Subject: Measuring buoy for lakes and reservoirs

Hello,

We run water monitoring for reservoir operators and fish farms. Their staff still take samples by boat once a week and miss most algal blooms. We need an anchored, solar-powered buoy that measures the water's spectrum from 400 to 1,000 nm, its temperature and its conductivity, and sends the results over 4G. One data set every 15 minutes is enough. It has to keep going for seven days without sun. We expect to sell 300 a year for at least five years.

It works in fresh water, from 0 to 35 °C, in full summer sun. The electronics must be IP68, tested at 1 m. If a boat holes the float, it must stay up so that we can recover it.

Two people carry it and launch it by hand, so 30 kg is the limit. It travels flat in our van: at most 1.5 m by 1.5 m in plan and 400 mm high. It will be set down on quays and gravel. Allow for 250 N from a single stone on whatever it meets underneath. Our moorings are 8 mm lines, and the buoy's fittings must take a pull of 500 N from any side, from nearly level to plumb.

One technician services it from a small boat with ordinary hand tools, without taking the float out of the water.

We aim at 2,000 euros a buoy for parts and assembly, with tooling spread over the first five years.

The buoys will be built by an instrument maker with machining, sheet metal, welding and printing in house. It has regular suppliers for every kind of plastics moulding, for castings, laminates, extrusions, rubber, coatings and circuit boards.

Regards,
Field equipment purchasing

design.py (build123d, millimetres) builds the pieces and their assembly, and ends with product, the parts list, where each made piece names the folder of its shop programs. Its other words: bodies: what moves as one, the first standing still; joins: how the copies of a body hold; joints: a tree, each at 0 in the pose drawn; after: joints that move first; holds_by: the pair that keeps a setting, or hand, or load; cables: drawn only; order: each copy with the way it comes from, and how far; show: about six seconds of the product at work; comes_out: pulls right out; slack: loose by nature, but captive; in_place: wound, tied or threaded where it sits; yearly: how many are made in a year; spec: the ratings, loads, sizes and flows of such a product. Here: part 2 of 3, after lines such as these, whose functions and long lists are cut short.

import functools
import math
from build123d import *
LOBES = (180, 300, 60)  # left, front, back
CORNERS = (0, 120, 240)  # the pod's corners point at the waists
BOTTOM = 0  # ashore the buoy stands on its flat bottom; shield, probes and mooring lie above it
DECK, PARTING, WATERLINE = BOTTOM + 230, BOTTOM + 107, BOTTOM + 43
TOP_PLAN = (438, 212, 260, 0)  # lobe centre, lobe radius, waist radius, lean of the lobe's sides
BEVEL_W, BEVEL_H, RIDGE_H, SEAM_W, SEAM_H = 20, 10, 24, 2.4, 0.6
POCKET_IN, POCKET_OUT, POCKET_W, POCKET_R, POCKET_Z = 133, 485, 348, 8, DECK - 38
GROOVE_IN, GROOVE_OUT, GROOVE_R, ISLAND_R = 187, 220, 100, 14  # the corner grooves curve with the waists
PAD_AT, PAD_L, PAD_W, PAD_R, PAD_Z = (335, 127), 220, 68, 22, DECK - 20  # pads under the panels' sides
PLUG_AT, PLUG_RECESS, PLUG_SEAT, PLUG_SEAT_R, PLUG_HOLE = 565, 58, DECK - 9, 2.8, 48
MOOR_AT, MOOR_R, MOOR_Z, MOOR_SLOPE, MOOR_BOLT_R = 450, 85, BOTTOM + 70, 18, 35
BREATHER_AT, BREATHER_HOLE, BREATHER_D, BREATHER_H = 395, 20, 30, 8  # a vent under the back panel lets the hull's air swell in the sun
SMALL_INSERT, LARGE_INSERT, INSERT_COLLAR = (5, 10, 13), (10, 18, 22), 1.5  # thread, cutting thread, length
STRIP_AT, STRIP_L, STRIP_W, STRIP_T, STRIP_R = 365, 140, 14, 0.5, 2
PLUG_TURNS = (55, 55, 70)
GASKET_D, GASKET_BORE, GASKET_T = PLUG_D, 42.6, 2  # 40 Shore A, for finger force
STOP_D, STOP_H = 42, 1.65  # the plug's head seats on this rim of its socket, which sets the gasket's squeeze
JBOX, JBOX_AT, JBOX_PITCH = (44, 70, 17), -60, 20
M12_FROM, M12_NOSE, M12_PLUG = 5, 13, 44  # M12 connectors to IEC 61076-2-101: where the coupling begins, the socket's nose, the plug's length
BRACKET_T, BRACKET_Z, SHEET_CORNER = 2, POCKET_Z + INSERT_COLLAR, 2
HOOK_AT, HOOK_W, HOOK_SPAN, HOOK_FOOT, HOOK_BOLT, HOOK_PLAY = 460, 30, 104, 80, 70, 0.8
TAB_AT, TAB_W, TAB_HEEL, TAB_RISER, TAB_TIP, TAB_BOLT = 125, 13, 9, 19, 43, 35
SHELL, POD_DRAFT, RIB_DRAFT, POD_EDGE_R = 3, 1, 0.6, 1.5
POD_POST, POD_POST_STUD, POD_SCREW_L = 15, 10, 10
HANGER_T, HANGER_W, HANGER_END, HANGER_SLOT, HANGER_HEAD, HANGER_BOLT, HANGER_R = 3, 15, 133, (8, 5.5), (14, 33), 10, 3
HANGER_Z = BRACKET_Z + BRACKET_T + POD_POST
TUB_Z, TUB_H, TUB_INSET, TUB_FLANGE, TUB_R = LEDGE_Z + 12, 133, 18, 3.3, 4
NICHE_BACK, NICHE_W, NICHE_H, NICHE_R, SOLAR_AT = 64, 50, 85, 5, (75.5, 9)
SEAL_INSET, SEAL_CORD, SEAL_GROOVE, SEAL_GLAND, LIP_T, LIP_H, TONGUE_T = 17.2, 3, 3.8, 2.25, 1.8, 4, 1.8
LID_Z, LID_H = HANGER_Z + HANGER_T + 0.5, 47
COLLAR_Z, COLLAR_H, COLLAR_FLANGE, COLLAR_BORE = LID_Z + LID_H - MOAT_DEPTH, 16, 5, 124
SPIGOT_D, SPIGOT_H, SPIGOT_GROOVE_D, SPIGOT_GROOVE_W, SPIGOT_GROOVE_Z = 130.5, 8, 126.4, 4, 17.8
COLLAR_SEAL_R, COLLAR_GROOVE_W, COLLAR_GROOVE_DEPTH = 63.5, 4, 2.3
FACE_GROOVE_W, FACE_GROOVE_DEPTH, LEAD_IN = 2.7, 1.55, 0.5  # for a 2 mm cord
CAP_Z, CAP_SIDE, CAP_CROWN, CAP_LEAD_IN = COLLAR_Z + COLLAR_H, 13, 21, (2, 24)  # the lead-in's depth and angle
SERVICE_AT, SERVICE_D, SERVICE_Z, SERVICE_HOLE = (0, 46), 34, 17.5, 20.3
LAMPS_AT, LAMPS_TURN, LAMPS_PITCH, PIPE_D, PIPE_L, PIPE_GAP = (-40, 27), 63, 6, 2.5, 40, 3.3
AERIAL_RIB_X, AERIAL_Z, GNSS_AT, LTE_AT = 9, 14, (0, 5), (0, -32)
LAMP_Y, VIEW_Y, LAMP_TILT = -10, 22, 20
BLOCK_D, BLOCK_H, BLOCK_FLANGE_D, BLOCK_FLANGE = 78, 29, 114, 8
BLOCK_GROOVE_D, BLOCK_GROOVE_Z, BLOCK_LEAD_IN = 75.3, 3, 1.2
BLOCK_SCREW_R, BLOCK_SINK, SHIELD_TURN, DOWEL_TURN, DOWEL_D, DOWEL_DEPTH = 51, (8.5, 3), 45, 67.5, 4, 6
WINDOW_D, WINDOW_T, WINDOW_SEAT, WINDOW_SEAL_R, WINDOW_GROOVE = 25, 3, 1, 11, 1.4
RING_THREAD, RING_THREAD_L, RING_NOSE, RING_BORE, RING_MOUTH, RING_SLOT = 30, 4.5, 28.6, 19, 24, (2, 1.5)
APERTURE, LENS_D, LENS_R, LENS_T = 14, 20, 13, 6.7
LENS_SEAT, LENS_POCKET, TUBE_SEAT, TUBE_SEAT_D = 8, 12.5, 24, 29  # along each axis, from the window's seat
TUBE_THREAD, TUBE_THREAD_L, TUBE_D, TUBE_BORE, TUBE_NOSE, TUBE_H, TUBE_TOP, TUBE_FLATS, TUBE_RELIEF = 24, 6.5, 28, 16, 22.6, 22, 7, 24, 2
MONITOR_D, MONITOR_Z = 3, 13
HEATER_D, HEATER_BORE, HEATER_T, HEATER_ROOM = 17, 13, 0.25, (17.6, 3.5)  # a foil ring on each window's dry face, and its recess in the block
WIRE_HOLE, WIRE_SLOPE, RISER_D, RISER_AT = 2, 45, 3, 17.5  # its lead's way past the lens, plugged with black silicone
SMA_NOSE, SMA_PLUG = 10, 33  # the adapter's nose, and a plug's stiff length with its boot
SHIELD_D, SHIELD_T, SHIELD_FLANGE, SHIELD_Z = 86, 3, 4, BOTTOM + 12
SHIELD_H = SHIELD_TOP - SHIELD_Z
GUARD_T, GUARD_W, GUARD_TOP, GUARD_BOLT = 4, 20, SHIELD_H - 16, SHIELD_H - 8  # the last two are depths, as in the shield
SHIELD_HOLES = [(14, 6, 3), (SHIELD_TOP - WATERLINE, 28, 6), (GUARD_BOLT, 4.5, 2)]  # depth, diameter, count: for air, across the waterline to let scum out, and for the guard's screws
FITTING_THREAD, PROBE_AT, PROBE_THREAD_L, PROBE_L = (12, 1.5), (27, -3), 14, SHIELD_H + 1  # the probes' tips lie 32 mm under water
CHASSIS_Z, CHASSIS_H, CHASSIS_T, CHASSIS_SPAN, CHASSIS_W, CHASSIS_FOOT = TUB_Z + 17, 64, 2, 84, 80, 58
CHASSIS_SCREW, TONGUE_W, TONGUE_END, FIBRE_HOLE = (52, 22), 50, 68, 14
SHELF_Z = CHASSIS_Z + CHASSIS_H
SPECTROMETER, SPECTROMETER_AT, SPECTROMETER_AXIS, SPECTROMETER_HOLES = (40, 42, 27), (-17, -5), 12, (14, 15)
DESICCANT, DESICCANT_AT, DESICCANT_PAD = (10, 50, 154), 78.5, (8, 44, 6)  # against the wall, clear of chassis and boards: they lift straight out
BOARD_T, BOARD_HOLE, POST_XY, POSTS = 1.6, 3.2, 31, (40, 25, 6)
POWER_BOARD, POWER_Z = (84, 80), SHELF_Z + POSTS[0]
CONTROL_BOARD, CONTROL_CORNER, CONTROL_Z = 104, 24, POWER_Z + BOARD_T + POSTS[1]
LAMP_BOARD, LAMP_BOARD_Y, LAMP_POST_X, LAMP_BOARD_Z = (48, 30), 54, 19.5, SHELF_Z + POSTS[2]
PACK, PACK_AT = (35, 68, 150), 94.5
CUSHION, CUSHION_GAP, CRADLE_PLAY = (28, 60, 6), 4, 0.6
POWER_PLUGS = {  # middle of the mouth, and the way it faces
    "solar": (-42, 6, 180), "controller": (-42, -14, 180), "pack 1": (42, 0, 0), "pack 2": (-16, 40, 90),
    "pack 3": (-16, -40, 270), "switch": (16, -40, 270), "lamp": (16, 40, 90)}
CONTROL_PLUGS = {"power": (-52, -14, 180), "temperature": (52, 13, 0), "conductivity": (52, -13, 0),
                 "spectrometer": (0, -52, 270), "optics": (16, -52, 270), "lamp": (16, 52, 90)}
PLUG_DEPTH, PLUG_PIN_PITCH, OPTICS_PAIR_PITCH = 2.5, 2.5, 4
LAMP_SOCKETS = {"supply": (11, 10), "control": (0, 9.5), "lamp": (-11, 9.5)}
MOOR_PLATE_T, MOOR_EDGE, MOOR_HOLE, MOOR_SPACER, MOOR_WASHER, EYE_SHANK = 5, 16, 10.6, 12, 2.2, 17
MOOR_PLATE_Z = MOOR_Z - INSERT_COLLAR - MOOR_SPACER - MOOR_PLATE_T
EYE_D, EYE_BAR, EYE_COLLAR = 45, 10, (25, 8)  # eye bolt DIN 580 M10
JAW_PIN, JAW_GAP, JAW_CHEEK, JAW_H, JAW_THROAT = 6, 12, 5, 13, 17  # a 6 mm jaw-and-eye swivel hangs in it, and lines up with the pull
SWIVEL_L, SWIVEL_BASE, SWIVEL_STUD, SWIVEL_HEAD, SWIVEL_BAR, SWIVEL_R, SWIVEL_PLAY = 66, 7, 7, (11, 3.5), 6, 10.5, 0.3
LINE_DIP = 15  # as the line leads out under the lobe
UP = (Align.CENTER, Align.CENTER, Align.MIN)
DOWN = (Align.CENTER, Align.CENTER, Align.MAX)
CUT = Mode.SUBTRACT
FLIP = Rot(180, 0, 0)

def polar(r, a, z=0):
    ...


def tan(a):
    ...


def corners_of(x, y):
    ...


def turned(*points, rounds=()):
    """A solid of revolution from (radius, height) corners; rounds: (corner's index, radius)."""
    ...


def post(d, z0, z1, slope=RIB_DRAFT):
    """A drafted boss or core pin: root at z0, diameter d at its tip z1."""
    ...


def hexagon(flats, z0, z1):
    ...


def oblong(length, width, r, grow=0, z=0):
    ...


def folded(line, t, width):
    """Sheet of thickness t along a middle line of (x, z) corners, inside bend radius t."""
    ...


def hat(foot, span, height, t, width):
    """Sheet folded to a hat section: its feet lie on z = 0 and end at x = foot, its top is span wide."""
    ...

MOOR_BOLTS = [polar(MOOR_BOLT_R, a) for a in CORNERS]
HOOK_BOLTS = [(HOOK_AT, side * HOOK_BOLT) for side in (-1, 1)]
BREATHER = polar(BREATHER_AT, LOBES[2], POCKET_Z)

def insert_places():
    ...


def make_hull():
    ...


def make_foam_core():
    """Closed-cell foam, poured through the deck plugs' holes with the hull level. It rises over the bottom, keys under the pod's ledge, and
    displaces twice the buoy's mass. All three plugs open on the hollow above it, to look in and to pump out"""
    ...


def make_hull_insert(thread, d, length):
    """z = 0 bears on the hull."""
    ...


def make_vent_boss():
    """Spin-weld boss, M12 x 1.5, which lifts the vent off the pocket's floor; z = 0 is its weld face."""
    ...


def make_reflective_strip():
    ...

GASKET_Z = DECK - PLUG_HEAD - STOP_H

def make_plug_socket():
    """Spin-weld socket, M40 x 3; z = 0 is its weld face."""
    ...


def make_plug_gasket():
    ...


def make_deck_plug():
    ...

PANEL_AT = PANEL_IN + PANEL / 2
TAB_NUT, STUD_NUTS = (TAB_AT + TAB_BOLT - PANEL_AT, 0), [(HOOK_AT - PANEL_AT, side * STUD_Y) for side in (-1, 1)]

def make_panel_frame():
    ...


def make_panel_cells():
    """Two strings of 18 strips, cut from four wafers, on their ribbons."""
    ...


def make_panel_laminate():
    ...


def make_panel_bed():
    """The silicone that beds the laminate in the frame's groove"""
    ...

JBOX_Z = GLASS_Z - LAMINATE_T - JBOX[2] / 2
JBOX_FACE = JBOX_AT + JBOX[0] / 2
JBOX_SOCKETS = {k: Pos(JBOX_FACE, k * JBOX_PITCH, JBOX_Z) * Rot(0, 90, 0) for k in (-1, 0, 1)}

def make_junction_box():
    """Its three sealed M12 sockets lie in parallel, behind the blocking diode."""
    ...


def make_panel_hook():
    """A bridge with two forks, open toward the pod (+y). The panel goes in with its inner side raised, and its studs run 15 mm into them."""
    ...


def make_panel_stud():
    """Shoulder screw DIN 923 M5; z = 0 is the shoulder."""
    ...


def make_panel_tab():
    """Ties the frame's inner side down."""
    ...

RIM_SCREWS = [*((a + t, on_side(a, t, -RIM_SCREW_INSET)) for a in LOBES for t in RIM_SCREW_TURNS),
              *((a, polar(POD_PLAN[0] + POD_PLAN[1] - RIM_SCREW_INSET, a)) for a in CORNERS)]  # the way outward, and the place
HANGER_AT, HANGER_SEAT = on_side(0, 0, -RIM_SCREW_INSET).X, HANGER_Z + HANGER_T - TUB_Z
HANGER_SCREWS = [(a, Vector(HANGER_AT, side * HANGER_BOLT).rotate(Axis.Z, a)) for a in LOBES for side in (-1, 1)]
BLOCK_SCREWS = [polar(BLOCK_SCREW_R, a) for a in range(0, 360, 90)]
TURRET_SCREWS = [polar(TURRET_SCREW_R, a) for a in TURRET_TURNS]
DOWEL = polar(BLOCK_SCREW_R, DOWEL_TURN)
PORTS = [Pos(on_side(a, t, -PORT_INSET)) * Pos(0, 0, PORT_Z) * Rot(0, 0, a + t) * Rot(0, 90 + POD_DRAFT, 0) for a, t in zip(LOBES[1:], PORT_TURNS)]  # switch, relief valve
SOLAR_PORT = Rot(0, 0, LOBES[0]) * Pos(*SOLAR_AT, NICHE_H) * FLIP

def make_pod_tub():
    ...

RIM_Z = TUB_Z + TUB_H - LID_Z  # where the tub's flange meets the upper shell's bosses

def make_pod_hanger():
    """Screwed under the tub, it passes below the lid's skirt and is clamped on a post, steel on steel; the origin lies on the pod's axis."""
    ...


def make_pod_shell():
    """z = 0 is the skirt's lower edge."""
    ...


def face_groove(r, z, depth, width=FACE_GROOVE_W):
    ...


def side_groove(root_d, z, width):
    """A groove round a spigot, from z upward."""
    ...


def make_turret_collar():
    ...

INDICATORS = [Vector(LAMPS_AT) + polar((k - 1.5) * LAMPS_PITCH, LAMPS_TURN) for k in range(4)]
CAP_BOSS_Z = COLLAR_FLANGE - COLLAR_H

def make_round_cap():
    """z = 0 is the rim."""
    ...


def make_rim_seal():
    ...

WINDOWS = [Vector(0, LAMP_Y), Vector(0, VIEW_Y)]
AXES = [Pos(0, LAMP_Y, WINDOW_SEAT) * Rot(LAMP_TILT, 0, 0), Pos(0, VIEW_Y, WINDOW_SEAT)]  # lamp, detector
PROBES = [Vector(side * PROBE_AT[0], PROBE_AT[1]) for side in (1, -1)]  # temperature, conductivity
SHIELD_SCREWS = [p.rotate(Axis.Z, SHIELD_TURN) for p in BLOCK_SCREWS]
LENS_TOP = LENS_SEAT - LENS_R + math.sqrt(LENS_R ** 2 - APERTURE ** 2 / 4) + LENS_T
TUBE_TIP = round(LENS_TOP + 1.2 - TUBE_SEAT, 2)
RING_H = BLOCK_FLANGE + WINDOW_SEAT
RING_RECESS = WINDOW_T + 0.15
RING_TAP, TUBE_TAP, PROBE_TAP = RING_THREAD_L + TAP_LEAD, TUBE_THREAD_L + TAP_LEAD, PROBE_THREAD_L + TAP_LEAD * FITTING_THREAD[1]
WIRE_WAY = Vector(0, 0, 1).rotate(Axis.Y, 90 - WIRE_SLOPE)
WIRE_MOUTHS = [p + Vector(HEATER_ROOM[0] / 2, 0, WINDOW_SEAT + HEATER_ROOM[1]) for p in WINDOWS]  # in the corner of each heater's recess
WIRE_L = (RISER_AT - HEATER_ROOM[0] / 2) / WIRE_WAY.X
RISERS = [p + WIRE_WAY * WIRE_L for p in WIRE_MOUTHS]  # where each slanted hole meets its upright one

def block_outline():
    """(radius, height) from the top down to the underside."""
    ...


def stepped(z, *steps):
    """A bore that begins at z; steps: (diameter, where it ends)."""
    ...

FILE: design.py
def make_optical_block():
    """z = 0 bears on the tub's floor. From below it takes both windows, both probes and the shield; from above, the lenses and their tubes."""
    under, (port, pitch) = -BLOCK_FLANGE, FITTING_THREAD
    window_bore = stepped(under, (RING_THREAD, under + RING_TAP), (RING_THREAD - 1, WINDOW_SEAT), (HEATER_ROOM[0], WINDOW_SEAT + HEATER_ROOM[1]))
    lens_bore = stepped(-WINDOW_T, (APERTURE, LENS_SEAT), (LENS_D + 0.2, LENS_POCKET), (TUBE_THREAD - 1, TUBE_SEAT - TUBE_TAP), (TUBE_THREAD, TUBE_SEAT),
                        (TUBE_SEAT_D, 2 * TUBE_SEAT))
    with BuildPart() as part:
        add(turned((0, BLOCK_H), *block_outline(), (0, under)))
        add(side_groove(BLOCK_GROOVE_D, BLOCK_GROOVE_Z, FACE_GROOVE_W), mode=CUT)
        for p, axis in zip(WINDOWS, AXES):
            add([Pos(p) * window_bore, axis * lens_bore], mode=CUT)
            add([Pos(p) * post(RING_THREAD, under, under + LEAD_IN, 45), axis * post(TUBE_THREAD, TUBE_SEAT, TUBE_SEAT - LEAD_IN, 45),
                 Pos(p) * face_groove(WINDOW_SEAL_R, WINDOW_SEAT, WINDOW_GROOVE)], mode=CUT)
        for mouth, riser in zip(WIRE_MOUTHS, RISERS):
            add([Plane(mouth, z_dir=WIRE_WAY) * stepped(-WIRE_HOLE, (WIRE_HOLE, WIRE_L)),
                 Pos(riser.X, riser.Y) * stepped(riser.Z - WIRE_HOLE, (RISER_D, BLOCK_H))], mode=CUT)
        add([Pos(p) * stepped(under, (port, under + PROBE_TAP), (port - pitch, BLOCK_H)) for p in PROBES], mode=CUT)
        add([Pos(p) * stepped(under, (BLOCK_SINK[0], under + BLOCK_SINK[1]), (4.5, 0)) for p in BLOCK_SCREWS], mode=CUT)
        with Locations(SHIELD_SCREWS):  # M4
            Cylinder(2, BLOCK_FLANGE, align=DOWN, mode=CUT)
        with Locations(DOWEL):
            Cylinder(DOWEL_D / 2, BLOCK_FLANGE, align=DOWN, mode=CUT)
    return part.part


def ring_outline():
    """(radius, height) from the nose down to the outer face."""
    r, n, t = RING_THREAD / 2, RING_NOSE / 2, RING_THREAD_L
    return [(n - 0.3, RING_H), (n, RING_H - 0.3), (n, t), (r, t - r + n), (r, 0)]


def make_window_ring():
    """Cups the window and screws up against the seat, M30 x 1. Its flared mouth passes the slanted beam, sheds drops and admits a swab."""
    cup, floor = WINDOW_D / 2 + 0.2, RING_H - RING_RECESS
    with BuildPart() as part:
        add(turned(*ring_outline(), (RING_MOUTH / 2, 0), (RING_BORE / 2, floor - 1), (RING_BORE / 2, floor), (cup, floor), (cup, RING_H - LEAD_IN), (cup + LEAD_IN, RING_H)))
        Box(2 * RING_THREAD, *RING_SLOT, align=UP, mode=CUT)  # for a ring spanner
    return part.part


def make_window():
    return turned((0, 0), (WINDOW_D / 2, 0), (WINDOW_D / 2, WINDOW_T), (0, WINDOW_T))


def make_lens():
    with BuildPart() as part:
        Cylinder(LENS_D / 2, LENS_T, align=DOWN)
        with Locations((0, 0, LENS_R - LENS_T)):
            Sphere(LENS_R, mode=Mode.INTERSECT)
    return part.part


def tube_outline():
    """(radius, height) from the nose up to the top; z = 0 is the shoulder."""
    n, r, t, d = TUBE_NOSE / 2, TUBE_THREAD / 2, -TUBE_THREAD_L, TUBE_D / 2
    return [(n - 0.3, TUBE_TIP), (n, TUBE_TIP + 0.3), (n, t), (r, t + r - n), (r, 0), (d, 0), (d, TUBE_H - 0.5), (d - 0.5, TUBE_H)]


def make_lens_tube():
    """Holds a lens down on its seat, and the fibre where the lens images it just under the surface: the view enters the water by a small spot."""
    bore, roof = TUBE_BORE / 2, TUBE_H - TUBE_TOP
    with BuildPart() as part:
        add(turned(*tube_outline(), (6, TUBE_H), (6, roof), (bore, roof), (bore, TUBE_TIP)))
        add(side_groove(TUBE_NOSE, -TUBE_RELIEF, TUBE_RELIEF), mode=CUT)
        with Locations([(side * (TUBE_FLATS + 10) / 2, 0, TUBE_H) for side in (-1, 1)]):
            Box(10, TUBE_D, TUBE_TOP + 1, align=DOWN, mode=CUT)
    return part.part


MONITOR = Pos(0, TUBE_D / 2, MONITOR_Z) * Rot(90, 0, 0)  # z points into the tube


def make_lamp_tube():
    with BuildPart() as part:
        add(make_lens_tube())
        with Locations(MONITOR):
            Cylinder(MONITOR_D / 2 + 0.05, TUBE_D / 2, align=UP, mode=CUT)
    return part.part


def make_lamp_monitor():
    return turned((0, 0.2), (MONITOR_D / 2, 0.2), (MONITOR_D / 2, 5.5), (0, 5.5), rounds=[(2, 1.2)])


def shield_r(depth):
    return SHIELD_D / 2 - (depth - SHIELD_FLANGE) * tan(POD_DRAFT)


SHIELD_PORTS = [(Rot(0, 0, 360 * k / count) * Pos(shield_r(depth), 0, -depth) * Rot(0, 90, 0), d) for depth, d, count in SHIELD_HOLES for k in range(count)]


def shield_moulding():
    """z = 0 bears on the optical block. A black tube that shades the surface and guards the probes. It is open below:
    silt falls through, and the view ends in open water, in the hull's shadow."""
    f = BLOCK_FLANGE_D / 2
    with BuildPart() as part:
        add(turned((shield_r(0) - SHIELD_T, 0), (f, 0), (f - 0.1, -SHIELD_FLANGE), (shield_r(SHIELD_FLANGE), -SHIELD_FLANGE), (shield_r(SHIELD_H), -SHIELD_H),
                   (shield_r(SHIELD_H) - SHIELD_T, -SHIELD_H), rounds=[(3, 1.5), (4, 1)]))
        add([Pos(p) * post(4.5, -SHIELD_FLANGE, 0) for p in SHIELD_SCREWS], mode=CUT)
    return part.part


def make_light_shield():
    with BuildPart() as part:
        add(shield_moulding())
        for place, d in SHIELD_PORTS:
            with Locations(place):
                Cylinder(d / 2, 5 * SHIELD_T, mode=CUT)
    return part.part


GUARD_SEAT = SHIELD_T + 0.2  # the screws' heads bear on the tube's hollow side
GUARD_SCREWS = [Rot(0, 0, a) * Pos(shield_r(GUARD_BOLT) - GUARD_SEAT, 0, -GUARD_BOLT) * Rot(0, -90, 0) for a in (0, 180)]


def make_probe_guard():
    """A strap under the probes' tips, in the shield's coordinates. Its ends, folded up outside the tube, are tapped for screws from inside."""
    half = [(shield_r(depth) + GUARD_T / 2, -depth) for depth in (GUARD_TOP - 1, SHIELD_H + 1.5 * GUARD_T)]
    with BuildPart() as part:
        add(folded(half + [(-x, z) for x, z in reversed(half)], GUARD_T, 2 * GUARD_W))
        with BuildSketch(Plane.YZ.offset(-SHIELD_D)), Locations((PROBE_AT[1], -SHIELD_H)):
            RectangleRounded(GUARD_W, 2 * (SHIELD_H - GUARD_TOP), SHEET_CORNER)
        extrude(amount=2 * SHIELD_D, mode=Mode.INTERSECT)
        with Locations(Pos(0, 0, -GUARD_BOLT) * Rot(0, 90, 0)):  # M4
            Cylinder(2, 2 * SHIELD_D, mode=CUT)
    return part.part


def make_lamp_holder():
    with BuildPart() as part:
        Cylinder(6, TUBE_TOP, align=DOWN)
        add(hexagon(15, 0, 6))
    return part.part


def make_lamp_bulb():
    return turned((0, -TUBE_TOP), (3.5, -TUBE_TOP), (3.5, -TUBE_TOP - 11), (0, -TUBE_TOP - 11), rounds=[(2, 3)])


def make_fibre_adapter():
    """SMA 905 bulkhead: 1/4-36 nose, 3.2 bore for the ferrule."""
    with BuildPart() as part:
        add(turned((0, -TUBE_TOP), (6, -TUBE_TOP), (6, 0), (3.175, 0), (3.175, SMA_NOSE), (0, SMA_NOSE)))
        add(hexagon(15, 0, 3))
        Cylinder(1.6, 30, mode=CUT)
    return part.part


def make_fibre_plug():
    """SMA 905 plug; z = 0 meets the socket's nose."""
    with BuildPart() as part:
        add(hexagon(8, -5, 3))
        Cylinder(3.175, 5, align=DOWN, mode=CUT)
        add(turned((0, -9), (1.58, -9), (1.58, 1), (2.8, 1), (2.8, 12), (1.8, SMA_PLUG), (0, SMA_PLUG)))
    return part.part


SPECTROMETER_NOSE = SPECTROMETER[0] / 2 + 8


def make_spectrometer():
    with BuildPart() as part:
        extrude(oblong(*SPECTROMETER[:2], 3), amount=SPECTROMETER[2])
        with Locations(Pos(SPECTROMETER_NOSE, 0, SPECTROMETER_AXIS) * Rot(0, -90, 0)):
            Cylinder(3.175, 9, align=UP)
            Cylinder(1.6, 10, align=UP, mode=CUT)
        with Locations(corners_of(*SPECTROMETER_HOLES)):
            Cylinder(1.5, 6, align=UP, mode=CUT)
        with Locations((-SPECTROMETER[0] / 2, 0, SPECTROMETER_AXIS)):
            Box(6, 14, 5)
    return part.part


# ======== Sealed fittings, M12 x 1.5 with an O-ring in the flange; z = 0 bears on the outside of the wall

FITTING_FLANGE, FITTING_GLAND = 4, 1.15


def fitting(inside, *outside):
    with BuildPart() as part:
        add(hexagon(18, 0, FITTING_FLANGE))
        add(turned((6.2, 0), (8.3, 0), (8.3, FITTING_GLAND), (6.2, FITTING_GLAND)), mode=CUT)
        add(turned((0, -inside), (6, -inside), (6, FITTING_FLANGE), *outside, (0, outside[-1][1])))
    return part.part


def make_solar_socket():
    return fitting(15, (6, M12_NOSE))


def coupling(*body):
    """What screws onto an M12 socket."""
    return turned((6, M12_FROM), (7.2, M12_FROM), *body, (0, body[-1][1]), (0, M12_NOSE), (6, M12_NOSE))


PLUG_TAIL = M12_FROM + M12_PLUG


def make_solar_plug():
    return coupling((7.2, 17), (6.5, 17), (6.5, PLUG_TAIL - 11), (4.8, PLUG_TAIL - 7), (4.2, PLUG_TAIL))


def make_blanking_cap():
    return coupling((7.2, M12_NOSE + 2))


def make_service_switch():
    return fitting(17, (7, FITTING_FLANGE), (7, 6), (4.5, 6), (4.5, 8))


def make_vent():
    return fitting(10, (7.5, FITTING_FLANGE), (7.5, 8), (5, 10))


def make_relief_valve():
    """Shut against vapour; it opens if a cell gasses, and is the port for the vacuum test."""
    return fitting(10, (7, FITTING_FLANGE), (7, 10))


def make_temperature_probe():
    return fitting(PROBE_THREAD_L, (6, 10), (3, 14), (3, PROBE_L - 1.5), (1.5, PROBE_L))


def make_conductivity_probe():
    with BuildPart() as part:
        add(fitting(PROBE_THREAD_L, (7, FITTING_FLANGE), (7, PROBE_L - 1), (6, PROBE_L)))
        with Locations((0, 0, PROBE_L - 8)):  # the cell, between two graphite plates
            Box(5, 20, 12, mode=CUT)
    return part.part


def make_service_socket():
    r = SERVICE_D / 2 - 0.5
    with BuildPart() as part:
        add(turned((0, -13), (10, -13), (10, 0), (r, 0), (r, 3), (12, 3), (12, 10), (9, 10), (9, 4), (0, 4)))
        add(face_groove(13, 0, FACE_GROOVE_DEPTH), mode=CUT)
    return part.part


def make_service_cap():
    with BuildPart() as part:
        add(turned((12, 3), (15.5, 3), (15.5, 14), (2.5, 14), (2.5, 16), (0, 16), (0, 10), (12, 10), rounds=[(2, 1.5)]))
        with PolarLocations(16.2, 16), Locations((0, 0, 4.5)):
            Cylinder(1.5, 12, align=UP, mode=CUT)
    return part.part


# ======== Chassis, boards, battery

POST_PLACES = corners_of(POST_XY, POST_XY)
LAMP_POSTS = [(side * LAMP_POST_X, LAMP_BOARD_Y) for side in (-1, 1)]
SPECTROMETER_SCREWS = [(x + SPECTROMETER_AT[0], y + SPECTROMETER_AT[1]) for x, y in corners_of(*SPECTROMETER_HOLES)]
CLINCH_HOLE = 4.2


def chassis_plan(stretch=0):
    """Seen from above, or in the flat, where each foot lies further out by stretch."""
    with BuildSketch() as plan:
        RectangleRounded(2 * (CHASSIS_FOOT + stretch), CHASSIS_W, SHEET_CORNER)
        RectangleRounded(TONGUE_W, TONGUE_END, 2 * SHEET_CORNER, align=(Align.CENTER, Align.MIN))
        feet = corners_of(CHASSIS_SCREW[0] + stretch, CHASSIS_SCREW[1])
        for places, d in ((feet, 4.5), (POST_PLACES + LAMP_POSTS, CLINCH_HOLE), (SPECTROMETER_SCREWS, 3.4), ([(0, VIEW_Y)], FIBRE_HOLE)):
            with Locations(places):
                Circle(d / 2, mode=CUT)
    return plan.sketch


def make_chassis():
    with BuildPart() as part:
        add(hat(CHASSIS_FOOT, CHASSIS_SPAN, CHASSIS_H, CHASSIS_T, 2 * TONGUE_END))
        extrude(chassis_plan(), amount=CHASSIS_H, mode=Mode.INTERSECT)
    return part.part


def board(length, width, corner, holes):
    with BuildPart() as part:
        with BuildSketch() as plan:
            Rectangle(length, width)
            chamfer(plan.vertices(), corner)
            with Locations(holes):
                Circle(BOARD_HOLE / 2, mode=CUT)
        extrude(amount=BOARD_T)
    return part.part


BOARD_CORNER = 2


def make_power_board():
    return board(*POWER_BOARD, BOARD_CORNER, POST_PLACES)


def make_controller_board():
    return board(CONTROL_BOARD, CONTROL_BOARD, CONTROL_CORNER, POST_PLACES)


def make_lamp_driver():
    return board(*LAMP_BOARD, BOARD_CORNER, [(x, 0) for x, _ in LAMP_POSTS])


def make_battery_pack():
    """Four 32700 cells in series, two by two."""
    with BuildPart() as part:
        with BuildSketch():
            SlotOverall(PACK[1], PACK[0], rotation=90)
        extrude(amount=PACK[2])
    return part.part


def make_cushion(width, length, thickness):
    with BuildPart() as part:
        with BuildSketch():
            SlotOverall(length, width, rotation=90)
        extrude(amount=thickness)
    return part.part


def make_battery_cushion():
    return make_cushion(*CUSHION)


def make_desiccant_cushion():
    """Stuck in the lid, it holds a cassette down in its pocket."""
    return make_cushion(*DESICCANT_PAD)


def make_slab(length, width, height):
    """Antennas and desiccant."""
    with BuildPart() as part:
        extrude(oblong(length, width, 2), amount=height)
    return part.part


def make_light_pipe():
    return post(PIPE_D, 0, PIPE_L, 0)


# ======== Mooring

def make_mooring_plate():
    """Three bolts take the line's pull from any side as push and pull on the hull's wall."""
    with BuildPart() as part:
        with BuildSketch() as plan:
            RegularPolygon(MOOR_BOLT_R + 2 * MOOR_EDGE, len(MOOR_BOLTS))
            fillet(plan.vertices(), MOOR_EDGE)
            with Locations((0, 0), *MOOR_BOLTS):
                Circle(MOOR_HOLE / 2, mode=CUT)
        extrude(amount=MOOR_PLATE_T)
    return part.part


def make_mooring_eye():
    """z = 0 bears on the mooring plate; the ring lies in the XZ plane."""
    collar, height = EYE_COLLAR[0] / 2, EYE_COLLAR[1]
    with BuildPart() as part:
        add(turned((0, EYE_SHANK), (5, EYE_SHANK), (5, 0), (collar, 0), (collar, -3), (EYE_BAR / 2 + 1, -height), (0, -height)))
        with Locations(Pos(0, 0, -EYE_D / 2 - 0.5) * Rot(90, 0, 0)):
            Torus((EYE_D - EYE_BAR) / 2, EYE_BAR / 2)
    return part.part


def bow(r, length, bar):
    """A U of round bar in the XZ plane: its bend lies below z = 0, its legs rise from there."""
    with BuildPart() as part:
        with BuildLine(Plane.XZ) as path:
            Line((-r, length), (-r, 0))
            ThreePointArc((-r, 0), (0, -r), (r, 0))
            Line((r, 0), (r, length))
        with BuildSketch(Plane.XY.offset(length)), Locations((-r, 0)):
            Circle(bar / 2)
        sweep(path=path.wire())
    return part.part


JAW_HALF = JAW_GAP / 2 + JAW_CHEEK
JAW_END = JAW_THROAT + SWIVEL_BASE
SWIVEL_END = SWIVEL_L - JAW_H / 2


def make_swivel_jaw():
    """The pin lies along y; the swivel hangs toward -z."""
    head = JAW_END + SWIVEL_BASE + 2 * SWIVEL_PLAY
    with BuildPart() as part:
        with BuildSketch(Plane.XZ):
            Circle(JAW_H / 2)
            Rectangle(JAW_H, JAW_END, align=(Align.CENTER, Align.MAX))
        extrude(amount=JAW_HALF, both=True)
        fillet(part.edges().filter_by(Axis.X).group_by(Axis.Z)[0], JAW_CHEEK)
        Box(2 * JAW_H, JAW_GAP, 2 * JAW_THROAT, mode=CUT)
        for side, d in ((-1, JAW_PIN), (1, JAW_PIN + 0.4)):
            with Locations(Pos(0, side * (JAW_GAP + JAW_CHEEK) / 2) * Rot(90, 0, 0)):
                Cylinder(d / 2, JAW_CHEEK, mode=CUT)
        add(FLIP * stepped(JAW_END, (SWIVEL_STUD, head), (SWIVEL_HEAD[0], head + SWIVEL_HEAD[1])))
    return part.part


def make_swivel_eye():
    """Turns on the jaw's stud, in the jaw's coordinates."""
    top, bend = JAW_END + SWIVEL_PLAY, SWIVEL_END - SWIVEL_R - SWIVEL_BAR / 2
    with BuildPart() as part:
        with BuildSketch(Plane.XY.offset(-top)):
            SlotOverall(2 * SWIVEL_R + SWIVEL_BAR + 2, JAW_H, rotation=90)
            Circle((SWIVEL_STUD + SWIVEL_PLAY) / 2, mode=CUT)
        extrude(amount=-SWIVEL_BASE)
        add(Pos(0, 0, -bend) * Rot(0, 0, 90) * bow(SWIVEL_R, bend - top - SWIVEL_BASE / 2, SWIVEL_BAR))
    return part.part


PIN_EYE = JAW_HALF + 5.5


def make_swivel_pin():
    with BuildPart() as part:
        add(stepped(-JAW_HALF, (JAW_PIN, JAW_HALF), (10, JAW_HALF + 2.5)))
        with Locations(Pos(0, 0, PIN_EYE) * Rot(90, 0, 0)):
            Cylinder(4.5, 3)
            Cylinder(1.25, 3, mode=CUT)
    return part.part


# ======== Standard parts

def make_screw(d, length, head_d, head_h, key, crown=0.1):
    """Socket screws; crown rounds the head off."""
    with BuildPart() as part:
        add(turned((0, -length), (0.4 * d, -length), (d / 2, 0.1 * d - length), (d / 2, 0), (head_d / 2, 0), (head_d / 2, head_h), (0, head_h), rounds=[(5, crown * head_h)]))
        add(hexagon(key, 0.45 * head_h, head_h), mode=CUT)
    return part.part


def make_flanged_screw(length):
    """Button head ISO 7380-2 M4, whose flange spreads the load on plastic."""
    with BuildPart() as part:
        add(make_screw(4, length, 7.6, 2.2, 2.5, 0.85))
        Cylinder(4.7, 0.8, align=UP)
    return part.part


def make_pod_screw():
    """Button head ISO 7380-2 M5."""
    with BuildPart() as part:
        add(make_screw(5, POD_SCREW_L, 9.5, 2.75, 3, 0.85))
        Cylinder(5.5, 1, align=UP)
    return part.part


def make_hex_bolt(d, length, flats, head_h):
    with BuildPart() as part:
        Cylinder(d / 2, length, align=DOWN)
        add(hexagon(flats, 0, head_h))
    return part.part


def make_nut(d, flats, height):
    with BuildPart() as part:
        add(hexagon(flats, 0, height))
        Cylinder(d / 2, height, align=UP, mode=CUT)
    return part.part


def make_nyloc_nut():
    with BuildPart() as part:
        add(hexagon(16, 0, 8.4))
        Cylinder(7.5, 11.4, align=UP)
        Cylinder(5, 11.4, align=UP, mode=CUT)
    return part.part


def make_sleeve(bore, d, z0, z1):
    """Washers, spacers and heat-set inserts."""
    return turned((bore / 2, z0), (d / 2, z0), (d / 2, z1), (bore / 2, z1))


def make_clinch_nut():
    return turned((1.5, -0.9), (CLINCH_HOLE / 2, -0.9), (CLINCH_HOLE / 2, 0), (3.15, 0), (3.15, 1.5), (1.5, 1.5))


def make_dowel(d, length):
    return turned((0, 0), (0.4 * d, 0), (d / 2, 0.1 * d), (d / 2, length - 0.1 * d), (0.4 * d, length), (0, length))


def make_standoff(length, d=3, flats=5.5, stud=6):
    with BuildPart() as part:
        add(hexagon(flats, 0, length))
        Cylinder(d / 2, stud, align=DOWN)
        with Locations((0, 0, length)):
            Cylinder(d / 2, min(length - 0.5, stud + 2), align=DOWN, mode=CUT)
    return part.part


def make_o_ring(bore, cord):
    with BuildPart() as part:
        Torus((bore + cord) / 2, cord / 2)
    return part.part


# ======== Places

LOBE = [Rot(0, 0, a) for a in LOBES]
PANELS = [lobe * Pos(PANEL_AT, 0, PAD_Z) for lobe in LOBE]
HOOKS = [lobe * Pos(HOOK_AT, 0, BRACKET_Z) * Rot(0, 0, 90) for lobe in LOBE]
TABS = [lobe * Pos(TAB_AT, 0, BRACKET_Z) for lobe in LOBE]
POD_SCREWS = [polar(TAB_AT, a, HANGER_Z + HANGER_T) for a in LOBES]
PLUGGED = [(0, -1), (0, 0), (0, 1), (1, -1), (2, 1)]  # panel and socket
CAPPED = [(k, way) for k in range(3) for way in JBOX_SOCKETS if (k, way) not in PLUGGED]
VENT = Pos(BREATHER) * Pos(0, 0, BREATHER_H)
PLUGS = [polar(PLUG_AT, a) for a in LOBES]
BEVEL = math.degrees(math.atan2(BEVEL_H, BEVEL_W))
REFLECTORS = [lobe * Pos(STRIP_AT, side * (TOP_PLAN[1] - BEVEL_W / 2 - 0.3), DECK - BEVEL_H / 2 + 0.3 * tan(BEVEL)) * Rot(-side * BEVEL, 0, 0)
              for lobe in LOBE for side in (-1, 1)]
MOORING = LOBE[1] * Pos(MOOR_AT, 0, MOOR_PLATE_Z)
EYE = MOORING * Pos(0, 0, -EYE_D / 2 - 0.5)
SWIVEL = EYE * Rot(0, LINE_DIP - 90, 0) * Pos(0, 0, EYE_BAR + JAW_PIN / 2 - EYE_D / 2)

TUB, LID, CAP, SHELF = Pos(0, 0, TUB_Z), Pos(0, 0, LID_Z), Pos(0, 0, CAP_Z), Pos(0, 0, SHELF_Z)
SERVICE = CAP * Pos(*SERVICE_AT, SERVICE_Z)
FITTINGS = [TUB * place for place in (SOLAR_PORT, *PORTS, *(Pos(p.X, p.Y, -BLOCK_FLANGE) * FLIP for p in PROBES))]
NUT_SEATS = [place * Pos(0, 0, -SHELL - sag) * FLIP for place, sag in zip(FITTINGS, (0, 0.09, 0.09))]
TUBES = [TUB * axis * Pos(0, 0, TUBE_SEAT) for axis in AXES]
TUBE_TOPS = [place * Pos(0, 0, TUBE_H) for place in TUBES]
SPECTROMETER_PLACE = SHELF * Pos(*SPECTROMETER_AT)
FIBRE_ENDS = [TUBE_TOPS[1] * Pos(0, 0, SMA_NOSE), SPECTROMETER_PLACE * Pos(SPECTROMETER_NOSE, 0, SPECTROMETER_AXIS) * Rot(0, 90, 0)]
PACKS = [TUB * Pos(polar(PACK_AT, a, SHELL + CUSHION_GAP)) * Rot(0, 0, a) for a in CORNERS]
CASSETTES = [TUB * lobe * Pos(DESICCANT_AT, 0, SHELL) for lobe in LOBE[1:]]
PANES = [TUB * Pos(p.X, p.Y, WINDOW_SEAT - RING_RECESS) for p in WINDOWS]
POWER_TOP, CONTROL_TOP, LAMP_TOP = POWER_Z + BOARD_T, CONTROL_Z + BOARD_T, LAMP_BOARD_Z + BOARD_T
FLANGED_SCREWS = {"Rim screw": 10, "Turret screw": 16, "Shield screw": 10}

if __name__ == "__main__":
    small_places, large_places = insert_places()
    small_insert, large_insert = make_hull_insert(*SMALL_INSERT), make_hull_insert(*LARGE_INSERT)
    strip, plug_socket, gasket, plug = make_reflective_strip(), make_plug_socket(), make_plug_gasket(), make_deck_plug()
    frame, laminate, bed, cells, junction_box = make_panel_frame(), make_panel_laminate(), make_panel_bed(), make_panel_cells(), make_junction_box()
    stud, solar_plug, blanking_cap = make_panel_stud(), make_solar_plug(), make_blanking_cap()
    hook, tab, pack, cushion = make_panel_hook(), make_panel_tab(), make_battery_pack(), make_battery_cushion()
    ring, window, lens, fibre_plug = make_window_ring(), make_window(), make_lens(), make_fibre_plug()
    m5x10, m4x10, m3x6 = make_screw(5, 10, 9.5, 2.75, 3, 0.85), make_screw(4, 10, 7.6, 2.2, 2.5, 0.85), make_screw(3, 6, 5.7, 1.65, 2, 0.85)
    rim_screw, turret_screw, shield_screw = (make_flanged_screw(length) for length in FLANGED_SCREWS.values())
    guard_screw = make_screw(4, 8, 7.6, 2.2, 2.5, 0.85)
    m10x35, m10_washer, spacer = make_hex_bolt(10, 35, 16, 6.4), make_sleeve(10.7, 16.6, -MOOR_WASHER, 0), make_sleeve(10.5, 20, 0, MOOR_SPACER)
    pod_post, pod_screw, m4x12 = make_standoff(POD_POST, 5, 8, POD_POST_STUD), make_pod_screw(), make_screw(4, 12, 7.6, 2.2, 2.5, 0.85)
    m4_insert, clinch, lock_nut, desiccant = make_sleeve(4, 5, -8, 0), make_clinch_nut(), make_nut(12, 18, 6), make_slab(*DESICCANT)
    long_post, middle_post, short_post = (make_standoff(length) for length in POSTS)
    fitting_seal, window_seal, lens_seal, pipe = make_o_ring(13, 1.5), make_o_ring(20, 2), make_o_ring(16, 1.5), make_light_pipe()
    hanger, heater, desiccant_pad = make_pod_hanger(), make_sleeve(HEATER_BORE, HEATER_D, 0, HEATER_T), make_desiccant_cushion()
    m4_seats = [*(TUB * Pos(p) * FLIP for p in BLOCK_SCREWS), *(Pos(*p, CHASSIS_Z) for p in corners_of(*CHASSIS_SCREW)),
                *(TUB * Pos(p.X, p.Y, HANGER_SEAT) * FLIP for _, p in HANGER_SCREWS),
                *(LID * Pos(p.X, p.Y, RIM_Z) * FLIP for _, p in RIM_SCREWS), *(CAP * Pos(p.X, p.Y, CAP_BOSS_Z) * FLIP for p in TURRET_SCREWS)]
    assembly = Compound(children=[
        Location() * make_hull(),  # Hull-1
        Location() * make_foam_core(),  # Foam core-1
        *[place * small_insert for place in small_places],  # Bracket insert
        *[place * large_insert for place in large_places],  # Mooring insert
        *[place * strip for place in REFLECTORS],  # Reflective strip
        *[Pos(p.X, p.Y, PLUG_SEAT) * plug_socket for p in PLUGS],  # Plug socket
        *[Pos(p.X, p.Y, GASKET_Z - (GASKET_T - STOP_H) / 2) * gasket for p in PLUGS],  # Plug gasket
        *[Pos(p.X, p.Y, DECK) * Rot(0, 0, turn - 90) * plug for p, turn in zip(PLUGS, PLUG_TURNS)],  # Deck plug
        Pos(BREATHER) * make_vent_boss(),  # Vent boss-1
        VENT * make_vent(),  # Vent-1
        *[place * frame for place in PANELS],  # Panel frame
        *[place * laminate for place in PANELS],  # Panel laminate
        *[place * bed for place in PANELS],  # Panel bed
        *[place * cells for place in PANELS],  # Panel cells
        *[place * junction_box for place in PANELS],  # Junction box
        *[PANELS[k] * JBOX_SOCKETS[way] * solar_plug for k, way in PLUGGED],  # Panel plug
        *[PANELS[k] * JBOX_SOCKETS[way] * blanking_cap for k, way in CAPPED],  # Blanking cap
        *[place * Pos(*p) * stud for place in PANELS for p in STUD_NUTS],  # Panel stud
        *[place * hook for place in HOOKS],  # Panel hook
        *[place * tab for place in TABS],  # Panel tab
        *[lobe * Pos(*p, BRACKET_Z + BRACKET_T) * m5x10 for lobe in LOBE for p in HOOK_BOLTS],  # Bracket screw
        *[place * Pos(*TAB_NUT, -BRACKET_T) * FLIP * m4x10 for place in PANELS],  # Tab screw
        MOORING * make_mooring_plate(),  # Mooring plate-1
        *[MOORING * Pos(p.X, p.Y, MOOR_PLATE_T) * spacer for p in MOOR_BOLTS],  # Mooring spacer
        *[MOORING * Pos(p) * m10_washer for p in MOOR_BOLTS],  # Mooring washer
        *[MOORING * Pos(p.X, p.Y, -MOOR_WASHER) * FLIP * m10x35 for p in MOOR_BOLTS],  # Mooring bolt
        MOORING * make_mooring_eye(),  # Mooring eye-1
        MOORING * Pos(0, 0, MOOR_PLATE_T) * make_nyloc_nut(),  # Mooring nut-1
        SWIVEL * make_swivel_jaw(),  # Swivel jaw-1
        SWIVEL * make_swivel_eye(),  # Swivel eye-1
        SWIVEL * Rot(-90, 0, 0) * make_swivel_pin(),  # Swivel pin-1
        *[place * Pos(0, 0, BRACKET_T) * pod_post for place in TABS],  # Pod post
        *[Pos(p) * pod_screw for p in POD_SCREWS],  # Pod screw
        TUB * make_pod_tub(),  # Pod tub-1
        *[lobe * Pos(0, 0, HANGER_Z) * hanger for lobe in LOBE],  # Pod hanger
        *[Pos(p.X, p.Y, HANGER_Z) * FLIP * m4x10 for _, p in HANGER_SCREWS],  # Hanger screw
        LID * make_pod_shell(),  # Pod shell-1
        Pos(0, 0, COLLAR_Z) * make_turret_collar(),  # Turret collar-1
        CAP * make_round_cap(),  # Round cap-1
        *[place * m4_insert for place in m4_seats],  # Pod insert
        TUB * Pos(0, 0, TUB_H + SEAL_GLAND / 2) * make_rim_seal(),  # Rim seal-1
        *[TUB * Pos(p.X, p.Y, TUB_H - SHELL) * FLIP * rim_screw for _, p in RIM_SCREWS],  # Rim screw
        Pos(0, 0, COLLAR_Z + COLLAR_GROOVE_DEPTH / 2) * make_o_ring(124, 3),  # Collar seal-1
        Pos(0, 0, COLLAR_Z + SPIGOT_GROOVE_Z + SPIGOT_GROOVE_W / 2) * make_o_ring(126, 3),  # Cap seal-1
        *[Pos(p.X, p.Y, COLLAR_Z - SHELL) * FLIP * turret_screw for p in TURRET_SCREWS],  # Turret screw
        SERVICE * make_service_socket(),  # Service socket-1
        SERVICE * Pos(0, 0, FACE_GROOVE_DEPTH / 2) * make_o_ring(24, 2),  # Service seal-1
        SERVICE * Pos(0, 0, -8) * make_nut(20, 25, 4),  # Service nut-1
        SERVICE * make_service_cap(),  # Service cap-1
        *[Pos(p.X, p.Y, CONTROL_TOP + PIPE_GAP) * pipe for p in INDICATORS],  # Light pipe
        CAP * Pos(*GNSS_AT, AERIAL_Z - 5) * make_slab(25, 25, 5),  # Satellite antenna-1
        CAP * Pos(*LTE_AT, AERIAL_Z - 1) * make_slab(48, 13, 1),  # Cellular antenna-1
        TUB * make_optical_block(),  # Optical block-1
        TUB * Pos(DOWEL.X, DOWEL.Y, -DOWEL_DEPTH - 1) * make_dowel(DOWEL_D, 2 * DOWEL_DEPTH),  # Dowel-1
        TUB * Pos(0, 0, BLOCK_GROOVE_Z + FACE_GROOVE_W / 2) * make_o_ring(75, 2),  # Block seal-1
        *[TUB * Pos(p.X, p.Y, WINDOW_SEAT + (WINDOW_GROOVE - 0.15) / 2) * window_seal for p in WINDOWS],  # Window seal
        *[place * window for place in PANES],  # Window
        *[TUB * Pos(p.X, p.Y, -BLOCK_FLANGE) * ring for p in WINDOWS],  # Window ring
        *[TUB * axis * Pos(0, 0, LENS_TOP) * lens for axis in AXES],  # Lens
        *[TUB * axis * Pos(0, 0, LENS_TOP + 0.6) * lens_seal for axis in AXES],  # Lens cushion
        TUBES[0] * make_lamp_tube(),  # Lamp tube-1
        TUBES[1] * make_lens_tube(),  # Lens tube-1
        TUBES[0] * MONITOR * make_lamp_monitor(),  # Lamp monitor-1
        *[place * Pos(0, 0, WINDOW_T) * heater for place in PANES],  # Dew heater
        TUBE_TOPS[0] * make_lamp_holder(),  # Lamp holder-1
        TUBE_TOPS[0] * make_lamp_bulb(),  # Lamp bulb-1
        TUBE_TOPS[1] * make_fibre_adapter(),  # Fibre adapter-1
        *[place * fibre_plug for place in FIBRE_ENDS],  # Fibre plug
        TUB * Pos(0, 0, -BLOCK_FLANGE) * make_light_shield(),  # Light shield-1
        TUB * Pos(0, 0, -BLOCK_FLANGE) * make_probe_guard(),  # Probe guard-1
        *[TUB * Pos(0, 0, -BLOCK_FLANGE) * place * guard_screw for place in GUARD_SCREWS],  # Guard screw
        *[TUB * Pos(p.X, p.Y, BLOCK_SINK[1] - BLOCK_FLANGE) * FLIP * m4x12 for p in BLOCK_SCREWS],  # Block screw
        *[TUB * Pos(p.X, p.Y, -BLOCK_FLANGE - SHIELD_FLANGE) * FLIP * shield_screw for p in SHIELD_SCREWS],  # Shield screw
        FITTINGS[0] * make_solar_socket(),  # Solar socket-1
        FITTINGS[0] * solar_plug,  # Solar plug-1
        FITTINGS[1] * make_service_switch(),  # Service switch-1
        FITTINGS[2] * make_relief_valve(),  # Relief valve-1
        FITTINGS[3] * make_temperature_probe(),  # Temperature probe-1
        FITTINGS[4] * make_conductivity_probe(),  # Conductivity probe-1
        *[place * Pos(0, 0, FITTING_GLAND / 2) * fitting_seal for place in (*FITTINGS, VENT)],  # Fitting seal
        *[place * lock_nut for place in NUT_SEATS],  # Lock nut
        Pos(0, 0, CHASSIS_Z) * make_chassis(),  # Chassis-1
        *[Pos(*p, SHELF_Z - CHASSIS_T) * FLIP * clinch for p in POST_PLACES + LAMP_POSTS],  # Clinch nut
        *[Pos(*p, CHASSIS_Z + CHASSIS_T) * m4x10 for p in corners_of(*CHASSIS_SCREW)],  # Chassis screw
        SPECTROMETER_PLACE * make_spectrometer(),  # Spectrometer-1
        *[Pos(*p, SHELF_Z - CHASSIS_T) * FLIP * m3x6 for p in SPECTROMETER_SCREWS],  # Spectrometer screw
        *[Pos(*p, SHELF_Z) * long_post for p in POST_PLACES],  # Lower standoff
        *[Pos(*p, POWER_TOP) * middle_post for p in POST_PLACES],  # Upper standoff
        *[Pos(*p, SHELF_Z) * short_post for p in LAMP_POSTS],  # Short standoff
        Pos(0, 0, POWER_Z) * make_power_board(),  # Power board-1
        Pos(0, 0, CONTROL_Z) * make_controller_board(),  # Controller board-1
        Pos(0, LAMP_BOARD_Y, LAMP_BOARD_Z) * make_lamp_driver(),  # Lamp driver-1
        *[Pos(*p, z) * m3x6 for places, z in ((POST_PLACES, CONTROL_TOP), (LAMP_POSTS, LAMP_TOP)) for p in places],  # Board screw
        *[place * pack for place in PACKS],  # Battery pack
        *[place * Pos(0, 0, z - (CUSHION[2] - CUSHION_GAP) / 2) * cushion for z in (-CUSHION_GAP, PACK[2]) for place in PACKS],  # Battery cushion
        *[place * desiccant for place in CASSETTES],  # Desiccant
        *[place * Pos(0, 0, DESICCANT[2] - (DESICCANT_PAD[2] - CUSHION_GAP) / 2) * desiccant_pad for place in CASSETTES],  # Desiccant cushion
    ])


def copies(name, last, first=1):
    return [f"{name}-{k}" for k in range(first, last + 1)]


def thread(male, d, pitch, z0, z1, x=0, y=0):
    return {"male": male, "d": d, "pitch": pitch, "from": [x, y, z0], "to": [x, y, z1]}


def thread_at(place, male, d, pitch, z0, z1):
    """A thread along that place's z."""
    return {"male": male, "d": d, "pitch": pitch, "from": list((place * Pos(0, 0, z0)).position), "to": list((place * Pos(0, 0, z1)).position)}


def made(folder, material, finish, *threads):
    return {"folder": folder, "material": material, "finish": finish, **({"threads": list(threads)} if threads else {})}


def bought(name, material, finish, grams, *threads):
    return {"bought": name, "material": material, "finish": finish, "grams": grams, **({"threads": list(threads)} if threads else {})}


def stainless(name):
    return {"bought": name, "material": "stainless steel 316", "finish": "stainless steel"}


def o_ring(size):
    return {"bought": f"ORING {size}", "material": "rubber EPDM", "finish": "black rubber"}


def put(names, way, travel, **more):
    return {"put": [names] if isinstance(names, str) else names, "from": list(way), "travel": travel, **more}


def cable(d, finish, body, *points):
    """points: a place, or a place and the way that the cable runs there."""
    return {"d": d, "finish": finish, "through": [[body, list(p)] if isinstance(p, Vector) else [body, *map(list, p)] for p in points]}


def on_lobe(k, *vectors):
    return tuple(Vector(v).rotate(Axis.Z, LOBES[k]) for v in vectors)


def mouth(plug, z, sense, aside=0):
    """A side-entry plug at a board's edge; sense 1 leaves it, -1 enters it."""
    x, y, a = plug
    return Vector(x, y, z + 3) + polar(-PLUG_DEPTH, a) + polar(aside, a + 90), polar(sense, a)


ABOVE, BELOW = (0, 0, 1), (0, 0, -1)
OUTWARD = [port.z_axis.direction for port in FITTINGS]
HULL_GREY, POD_GREY = "#7a828e plastic", "#6e7482 plastic"
PANEL_NAME = "framed solar panel 18 V 17 W, 340 x 340 x 25, with blocking diode"
LAMP_NAME = "halogen lamp 12 V 5 W in M12x1 holder"
SERVICE_NAME = "sealed service connector M20, 4 poles, IP68, with tethered cap"
SWIVEL_NAME = "jaw-and-eye swivel 6 mm, stainless, working load 2.7 kN"
TAIL_AT, TAIL_Z, UNDER_FRAME, ON_FLOOR = PANEL_AT + JBOX_FACE + PLUG_TAIL, PAD_Z + JBOX_Z, PAD_Z - 5, POCKET_Z + 4
LAMP_AXIS = AXES[0].z_axis.direction


def panel_lead(k, side):
    """From panel k through the corner groove to the left panel, with a plug at each end. A loop under each panel lets it be raised and unplugged."""
    half = lambda s: [((TAIL_AT, s * JBOX_PITCH, TAIL_Z), (1, 0, 0)), ((TAIL_AT + 34, s * 50, UNDER_FRAME + 5), (0, s, -0.35)), ((TAIL_AT, s * 80, ON_FLOOR + 1), (-1, 0, 0)),
                      ((228, s * 81, ON_FLOOR + 1), (-1, s * 0.2, 0)), ((178, s * 128, UNDER_FRAME), (-0.75, s * 0.66, 0)),
                      ((136, s * 159, UNDER_FRAME + 1), (-0.866, s * 0.5, 0.08))]
    crest = on_lobe(k, polar((GROOVE_IN + GROOVE_OUT) / 2, side * 60, PAD_Z + 5), polar(1, side * 150))
    return cable(7, "#e04a38 rubber", "hull", *(on_lobe(k, *p) for p in half(side)), crest,
                 *(on_lobe(0, p, -Vector(way)) for p, way in reversed(half(-side))))


def pod_lead():
    """From the left panel, beside the post in its notch, down into the tub's niche and up to the plug. Its loops let the pod lift out."""
    (x, y), tail, bend = SOLAR_AT, TUB_Z + NICHE_H - PLUG_TAIL, 15.5
    on_deck = [((TAIL_AT, 0, TAIL_Z), (1, 0, 0)), ((385, -4, UNDER_FRAME + 3), (1, -0.2, -0.25)), ((415, -33, ON_FLOOR), (0, -1, 0)), ((385, -62, ON_FLOOR - 1), (-1, 0, 0)),
               ((270, -62, ON_FLOOR - 1), (-1, 0.1, 0)), ((180, -24, ON_FLOOR + 4), (-1, 0.45, 0.1)), ((143, -10.6, UNDER_FRAME), (-1, 0.25, 0)),
               ((TAB_AT, -7.3, UNDER_FRAME), (-1, 0, 0)), ((111, -7.5, UNDER_FRAME), (-1, -0.05, -0.05))]
    in_niche = [((93.6, -11, POCKET_Z - 5), (-0.15, -0.15, -1)), ((86, -19, tail + 25), (-0.25, -0.15, -1)), ((x + 4, y - 30.6, tail - 2), (-0.1, 0, -1)),
                ((x + 1.5, y - bend, tail - bend - 2), (-0.1, 1, 0)), ((x, y, tail), ABOVE)]
    return {"d": 5, "finish": "black rubber",
            "through": [[body, *map(list, on_lobe(0, *p))] for body, way in (("hull", on_deck), ("pod", in_niche)) for p in way]}


def fibre():
    """A stock SMA 905 patch cord, 105 um x 0.25 m, in one loop of R 25 or more round a standoff."""
    start, end = ((place * Pos(0, 0, SMA_PLUG)).position for place in FIBRE_ENDS)
    return cable(2.5, "#e8902a rubber", "pod", (start, ABOVE), (start + (19, 18, 26), (0.75, 0.65, 0)), (end + (0, 54, 18), (1, 0, -0.3)),
                 (end + (27, 27, 5), (0, -1, -0.25)), (end, (-1, 0, 0)))


def pack_leads(k):
    """Plus, minus and the thermistor."""
    a, plug = CORNERS[k], POWER_PLUGS[f"pack {k + 1}"]
    return [cable(d, finish, "pod", (polar(PACK_AT - PACK[0] / 2, a, POWER_TOP + 12) + polar(pin * PLUG_PIN_PITCH, a + 90), polar(-1, a)),
                  mouth(plug, POWER_TOP, -1, pin * PLUG_PIN_PITCH))
            for pin, d, finish in ((-1, 2, "red rubber"), (0, 2, "black rubber"), (1, 1.2, "yellow rubber"))]


def probe_lead(k, name):
    p, side = PROBES[k], 1 - 2 * k
    out = [((24, 24, SHELF_Z - 20), (0, 1, 0.1)), ((38, 49, SHELF_Z - 8), (1, 0.4, 0.7))] if side > 0 else [
        ((-24, -28, SHELF_Z - 26), (0.2, -1, 0.2)), ((2, -50, SHELF_Z - 16), (1, -0.1, 0.2)), ((38, -47, SHELF_Z - 6), (1, 0.3, 0.5))]
    return cable(3, "black rubber", "pod", ((p.X, p.Y, TUB_Z - BLOCK_FLANGE + PROBE_THREAD_L), ABOVE), ((p.X, p.Y, TUB_Z + BLOCK_H + 4), ABOVE), *out,
                 ((56, side * 34, SHELF_Z + 18), (0.4, -side * 0.5, 1)), ((67, side * 15, CONTROL_Z - 12), ABOVE), mouth(CONTROL_PLUGS[name], CONTROL_TOP, -1))


def optics_lead(d, finish, aside, *start):
    """From the optical block, out under the shelf and up to the controller."""
    x = CONTROL_PLUGS["optics"][0] + aside
    return cable(d, finish, "pod", *start, ((x + 5, -28, SHELF_Z - 24), (0, -1, 0.2)), ((x, -62, SHELF_Z - 2), (0, -0.6, 1)), ((x, -68, CONTROL_Z - 12), ABOVE),
                 mouth(CONTROL_PLUGS["optics"], CONTROL_TOP, -1, aside))


def heater_lead(k):
    """From the foil on a window, up through the block."""
    mouth, riser = (p[k] + Vector(0, 0, TUB_Z) for p in (WIRE_MOUTHS, RISERS))
    foil, top = (PANES[k] * Pos(HEATER_BORE / 2 + 0.7, 0, WINDOW_T + HEATER_T)).position, Vector(riser.X, riser.Y, TUB_Z + BLOCK_H + 2)
    return optics_lead(1, "red rubber", k * OPTICS_PAIR_PITCH, (foil, ABOVE), (mouth, WIRE_WAY), (riser - WIRE_WAY * 2.5, WIRE_WAY), (riser + (0, 0, 3), ABOVE), (top, ABOVE),
                       (top + (1 + 2 * k, -8, 16), (0, -1, 0.6)))


def lamp_socket(name, sense):
    x, y = LAMP_SOCKETS[name]
    return (x, y + LAMP_BOARD_Y, LAMP_TOP + 6), (0, 0, sense)


def lid_lead(d, finish, start, socket, radius, turns, heights):
    """From the cap down to the controller by a clockwise loop, which lets the lid lift 100 mm; turns, heights: where the loop begins and ends."""
    steps = round((turns[0] - turns[1]) / 45)
    between = lambda pair, k: pair[0] + (pair[1] - pair[0]) * k / steps
    loop = [(polar(radius, between(turns, k), between(heights, k)), polar(1, between(turns, k) - 90, -0.05)) for k in range(steps + 1)]
    return cable(d, finish, "pod", (start, BELOW), *loop, (socket, BELOW))


def mousing():
    """Locking wire through the swivel pin's eye and round the jaw's cheek"""
    half = lambda s: [(s * 3, PIN_EYE, 0), (s * 7.5, JAW_HALF + 2, -7), (s * 7.5, JAW_GAP / 2, -14)]
    places = [(0, PIN_EYE, 0), *half(1), (0, JAW_GAP / 2 - 0.7, -15.5), *reversed(half(-1)), (-1, PIN_EYE, 0)]
    return cable(1, "stainless steel", "swivel jaw", *((SWIVEL * Pos(p)).position for p in places))


def mooring_leg(x, y):
    crown, way = (SWIVEL * Pos(0, 0, -SWIVEL_END)).position, -SWIVEL.z_axis.direction
    leg = cable(8, "#14181a rubber", "hull", (crown + way * 28 + (0, -8, -8), (0.1, -1, -0.1)), ((x + 8, y + 45, BOTTOM - 5), (-0.1, -1, 0.2)),
                ((x, y, WATERLINE - 5), (0.1, -1, 0.4)), ((198, -743, WATERLINE), (0.1, -1, 0)), ((205, -790, WATERLINE), (0.1, -1, 0)))
    leg["through"].insert(0, ["swivel", list(crown), list(way)])
    return leg


TUB_INSERTS = len(BLOCK_SCREWS) + 4 + len(HANGER_SCREWS)  # the inserts are numbered through tub, shell and cap
SHELL_INSERTS = TUB_INSERTS + len(RIM_SCREWS)
POD_INSERTS = SHELL_INSERTS + len(TURRET_SCREWS)
POD_PIECES = {
    "Pod tub": 1, "Pod shell": 1, "Turret collar": 1, "Round cap": 1, "Pod insert": POD_INSERTS, "Rim seal": 1, "Rim screw": len(RIM_SCREWS), "Collar seal": 1,
    "Cap seal": 1, "Turret screw": len(TURRET_SCREWS), "Service socket": 1, "Service seal": 1, "Service nut": 1, "Light pipe": 4, "Satellite antenna": 1,
    "Cellular antenna": 1, "Optical block": 1, "Dowel": 1, "Block seal": 1, "Window seal": 2, "Window": 2, "Window ring": 2, "Lens": 2, "Lens cushion": 2,
    "Lens tube": 1, "Lamp tube": 1, "Lamp holder": 1, "Lamp bulb": 1, "Lamp monitor": 1, "Dew heater": 2, "Fibre adapter": 1, "Fibre plug": 2,
    "Light shield": 1, "Probe guard": 1, "Guard screw": len(GUARD_SCREWS), "Block screw": 4, "Shield screw": 4, "Solar socket": 1, "Solar plug": 1, "Service switch": 1, "Relief valve": 1,
    "Temperature probe": 1, "Conductivity probe": 1, "Fitting seal": 5, "Lock nut": 3, "Chassis": 1,
    "Clinch nut": 6, "Chassis screw": 4, "Spectrometer": 1, "Spectrometer screw": 4, "Lower standoff": 4, "Upper standoff": 4, "Short standoff": 2,
    "Power board": 1, "Controller board": 1, "Lamp driver": 1, "Board screw": 6, "Battery pack": 3, "Battery cushion": 6, "Desiccant": 2,
    "Desiccant cushion": 2, "Pod hanger": 3, "Hanger screw": len(HANGER_SCREWS)}
FITTED = ["Solar socket-1", "Service switch-1", "Relief valve-1"]
PLUG_TURNS_OUT, CAP_TURNS, POD_LIFT = 6 * 360, 5 * 360, DECK + 10
SCREWS_OUT = {f"pod screw {k}": 11 * 360 for k in (1, 2, 3)}
M12_COUPLING = thread(False, 12, 1, M12_FROM, M12_NOSE)
TUBE_THREADS = thread(True, TUBE_THREAD, 1, -TUBE_RELIEF, -TUBE_THREAD_L), thread(False, 12, 1, TUBE_H, TUBE_H - TUBE_TOP)


def hull_insert(size, pitch, cutting_pitch, grams):
    inner, outer, length = size
    return bought(f"flanged self-tapping insert for plastics M{inner}, {outer} x {length}", "stainless steel 316", "stainless steel", grams,
                  thread(False, inner, pitch, INSERT_COLLAR, -length), thread(True, outer, -cutting_pitch, 0, -length))
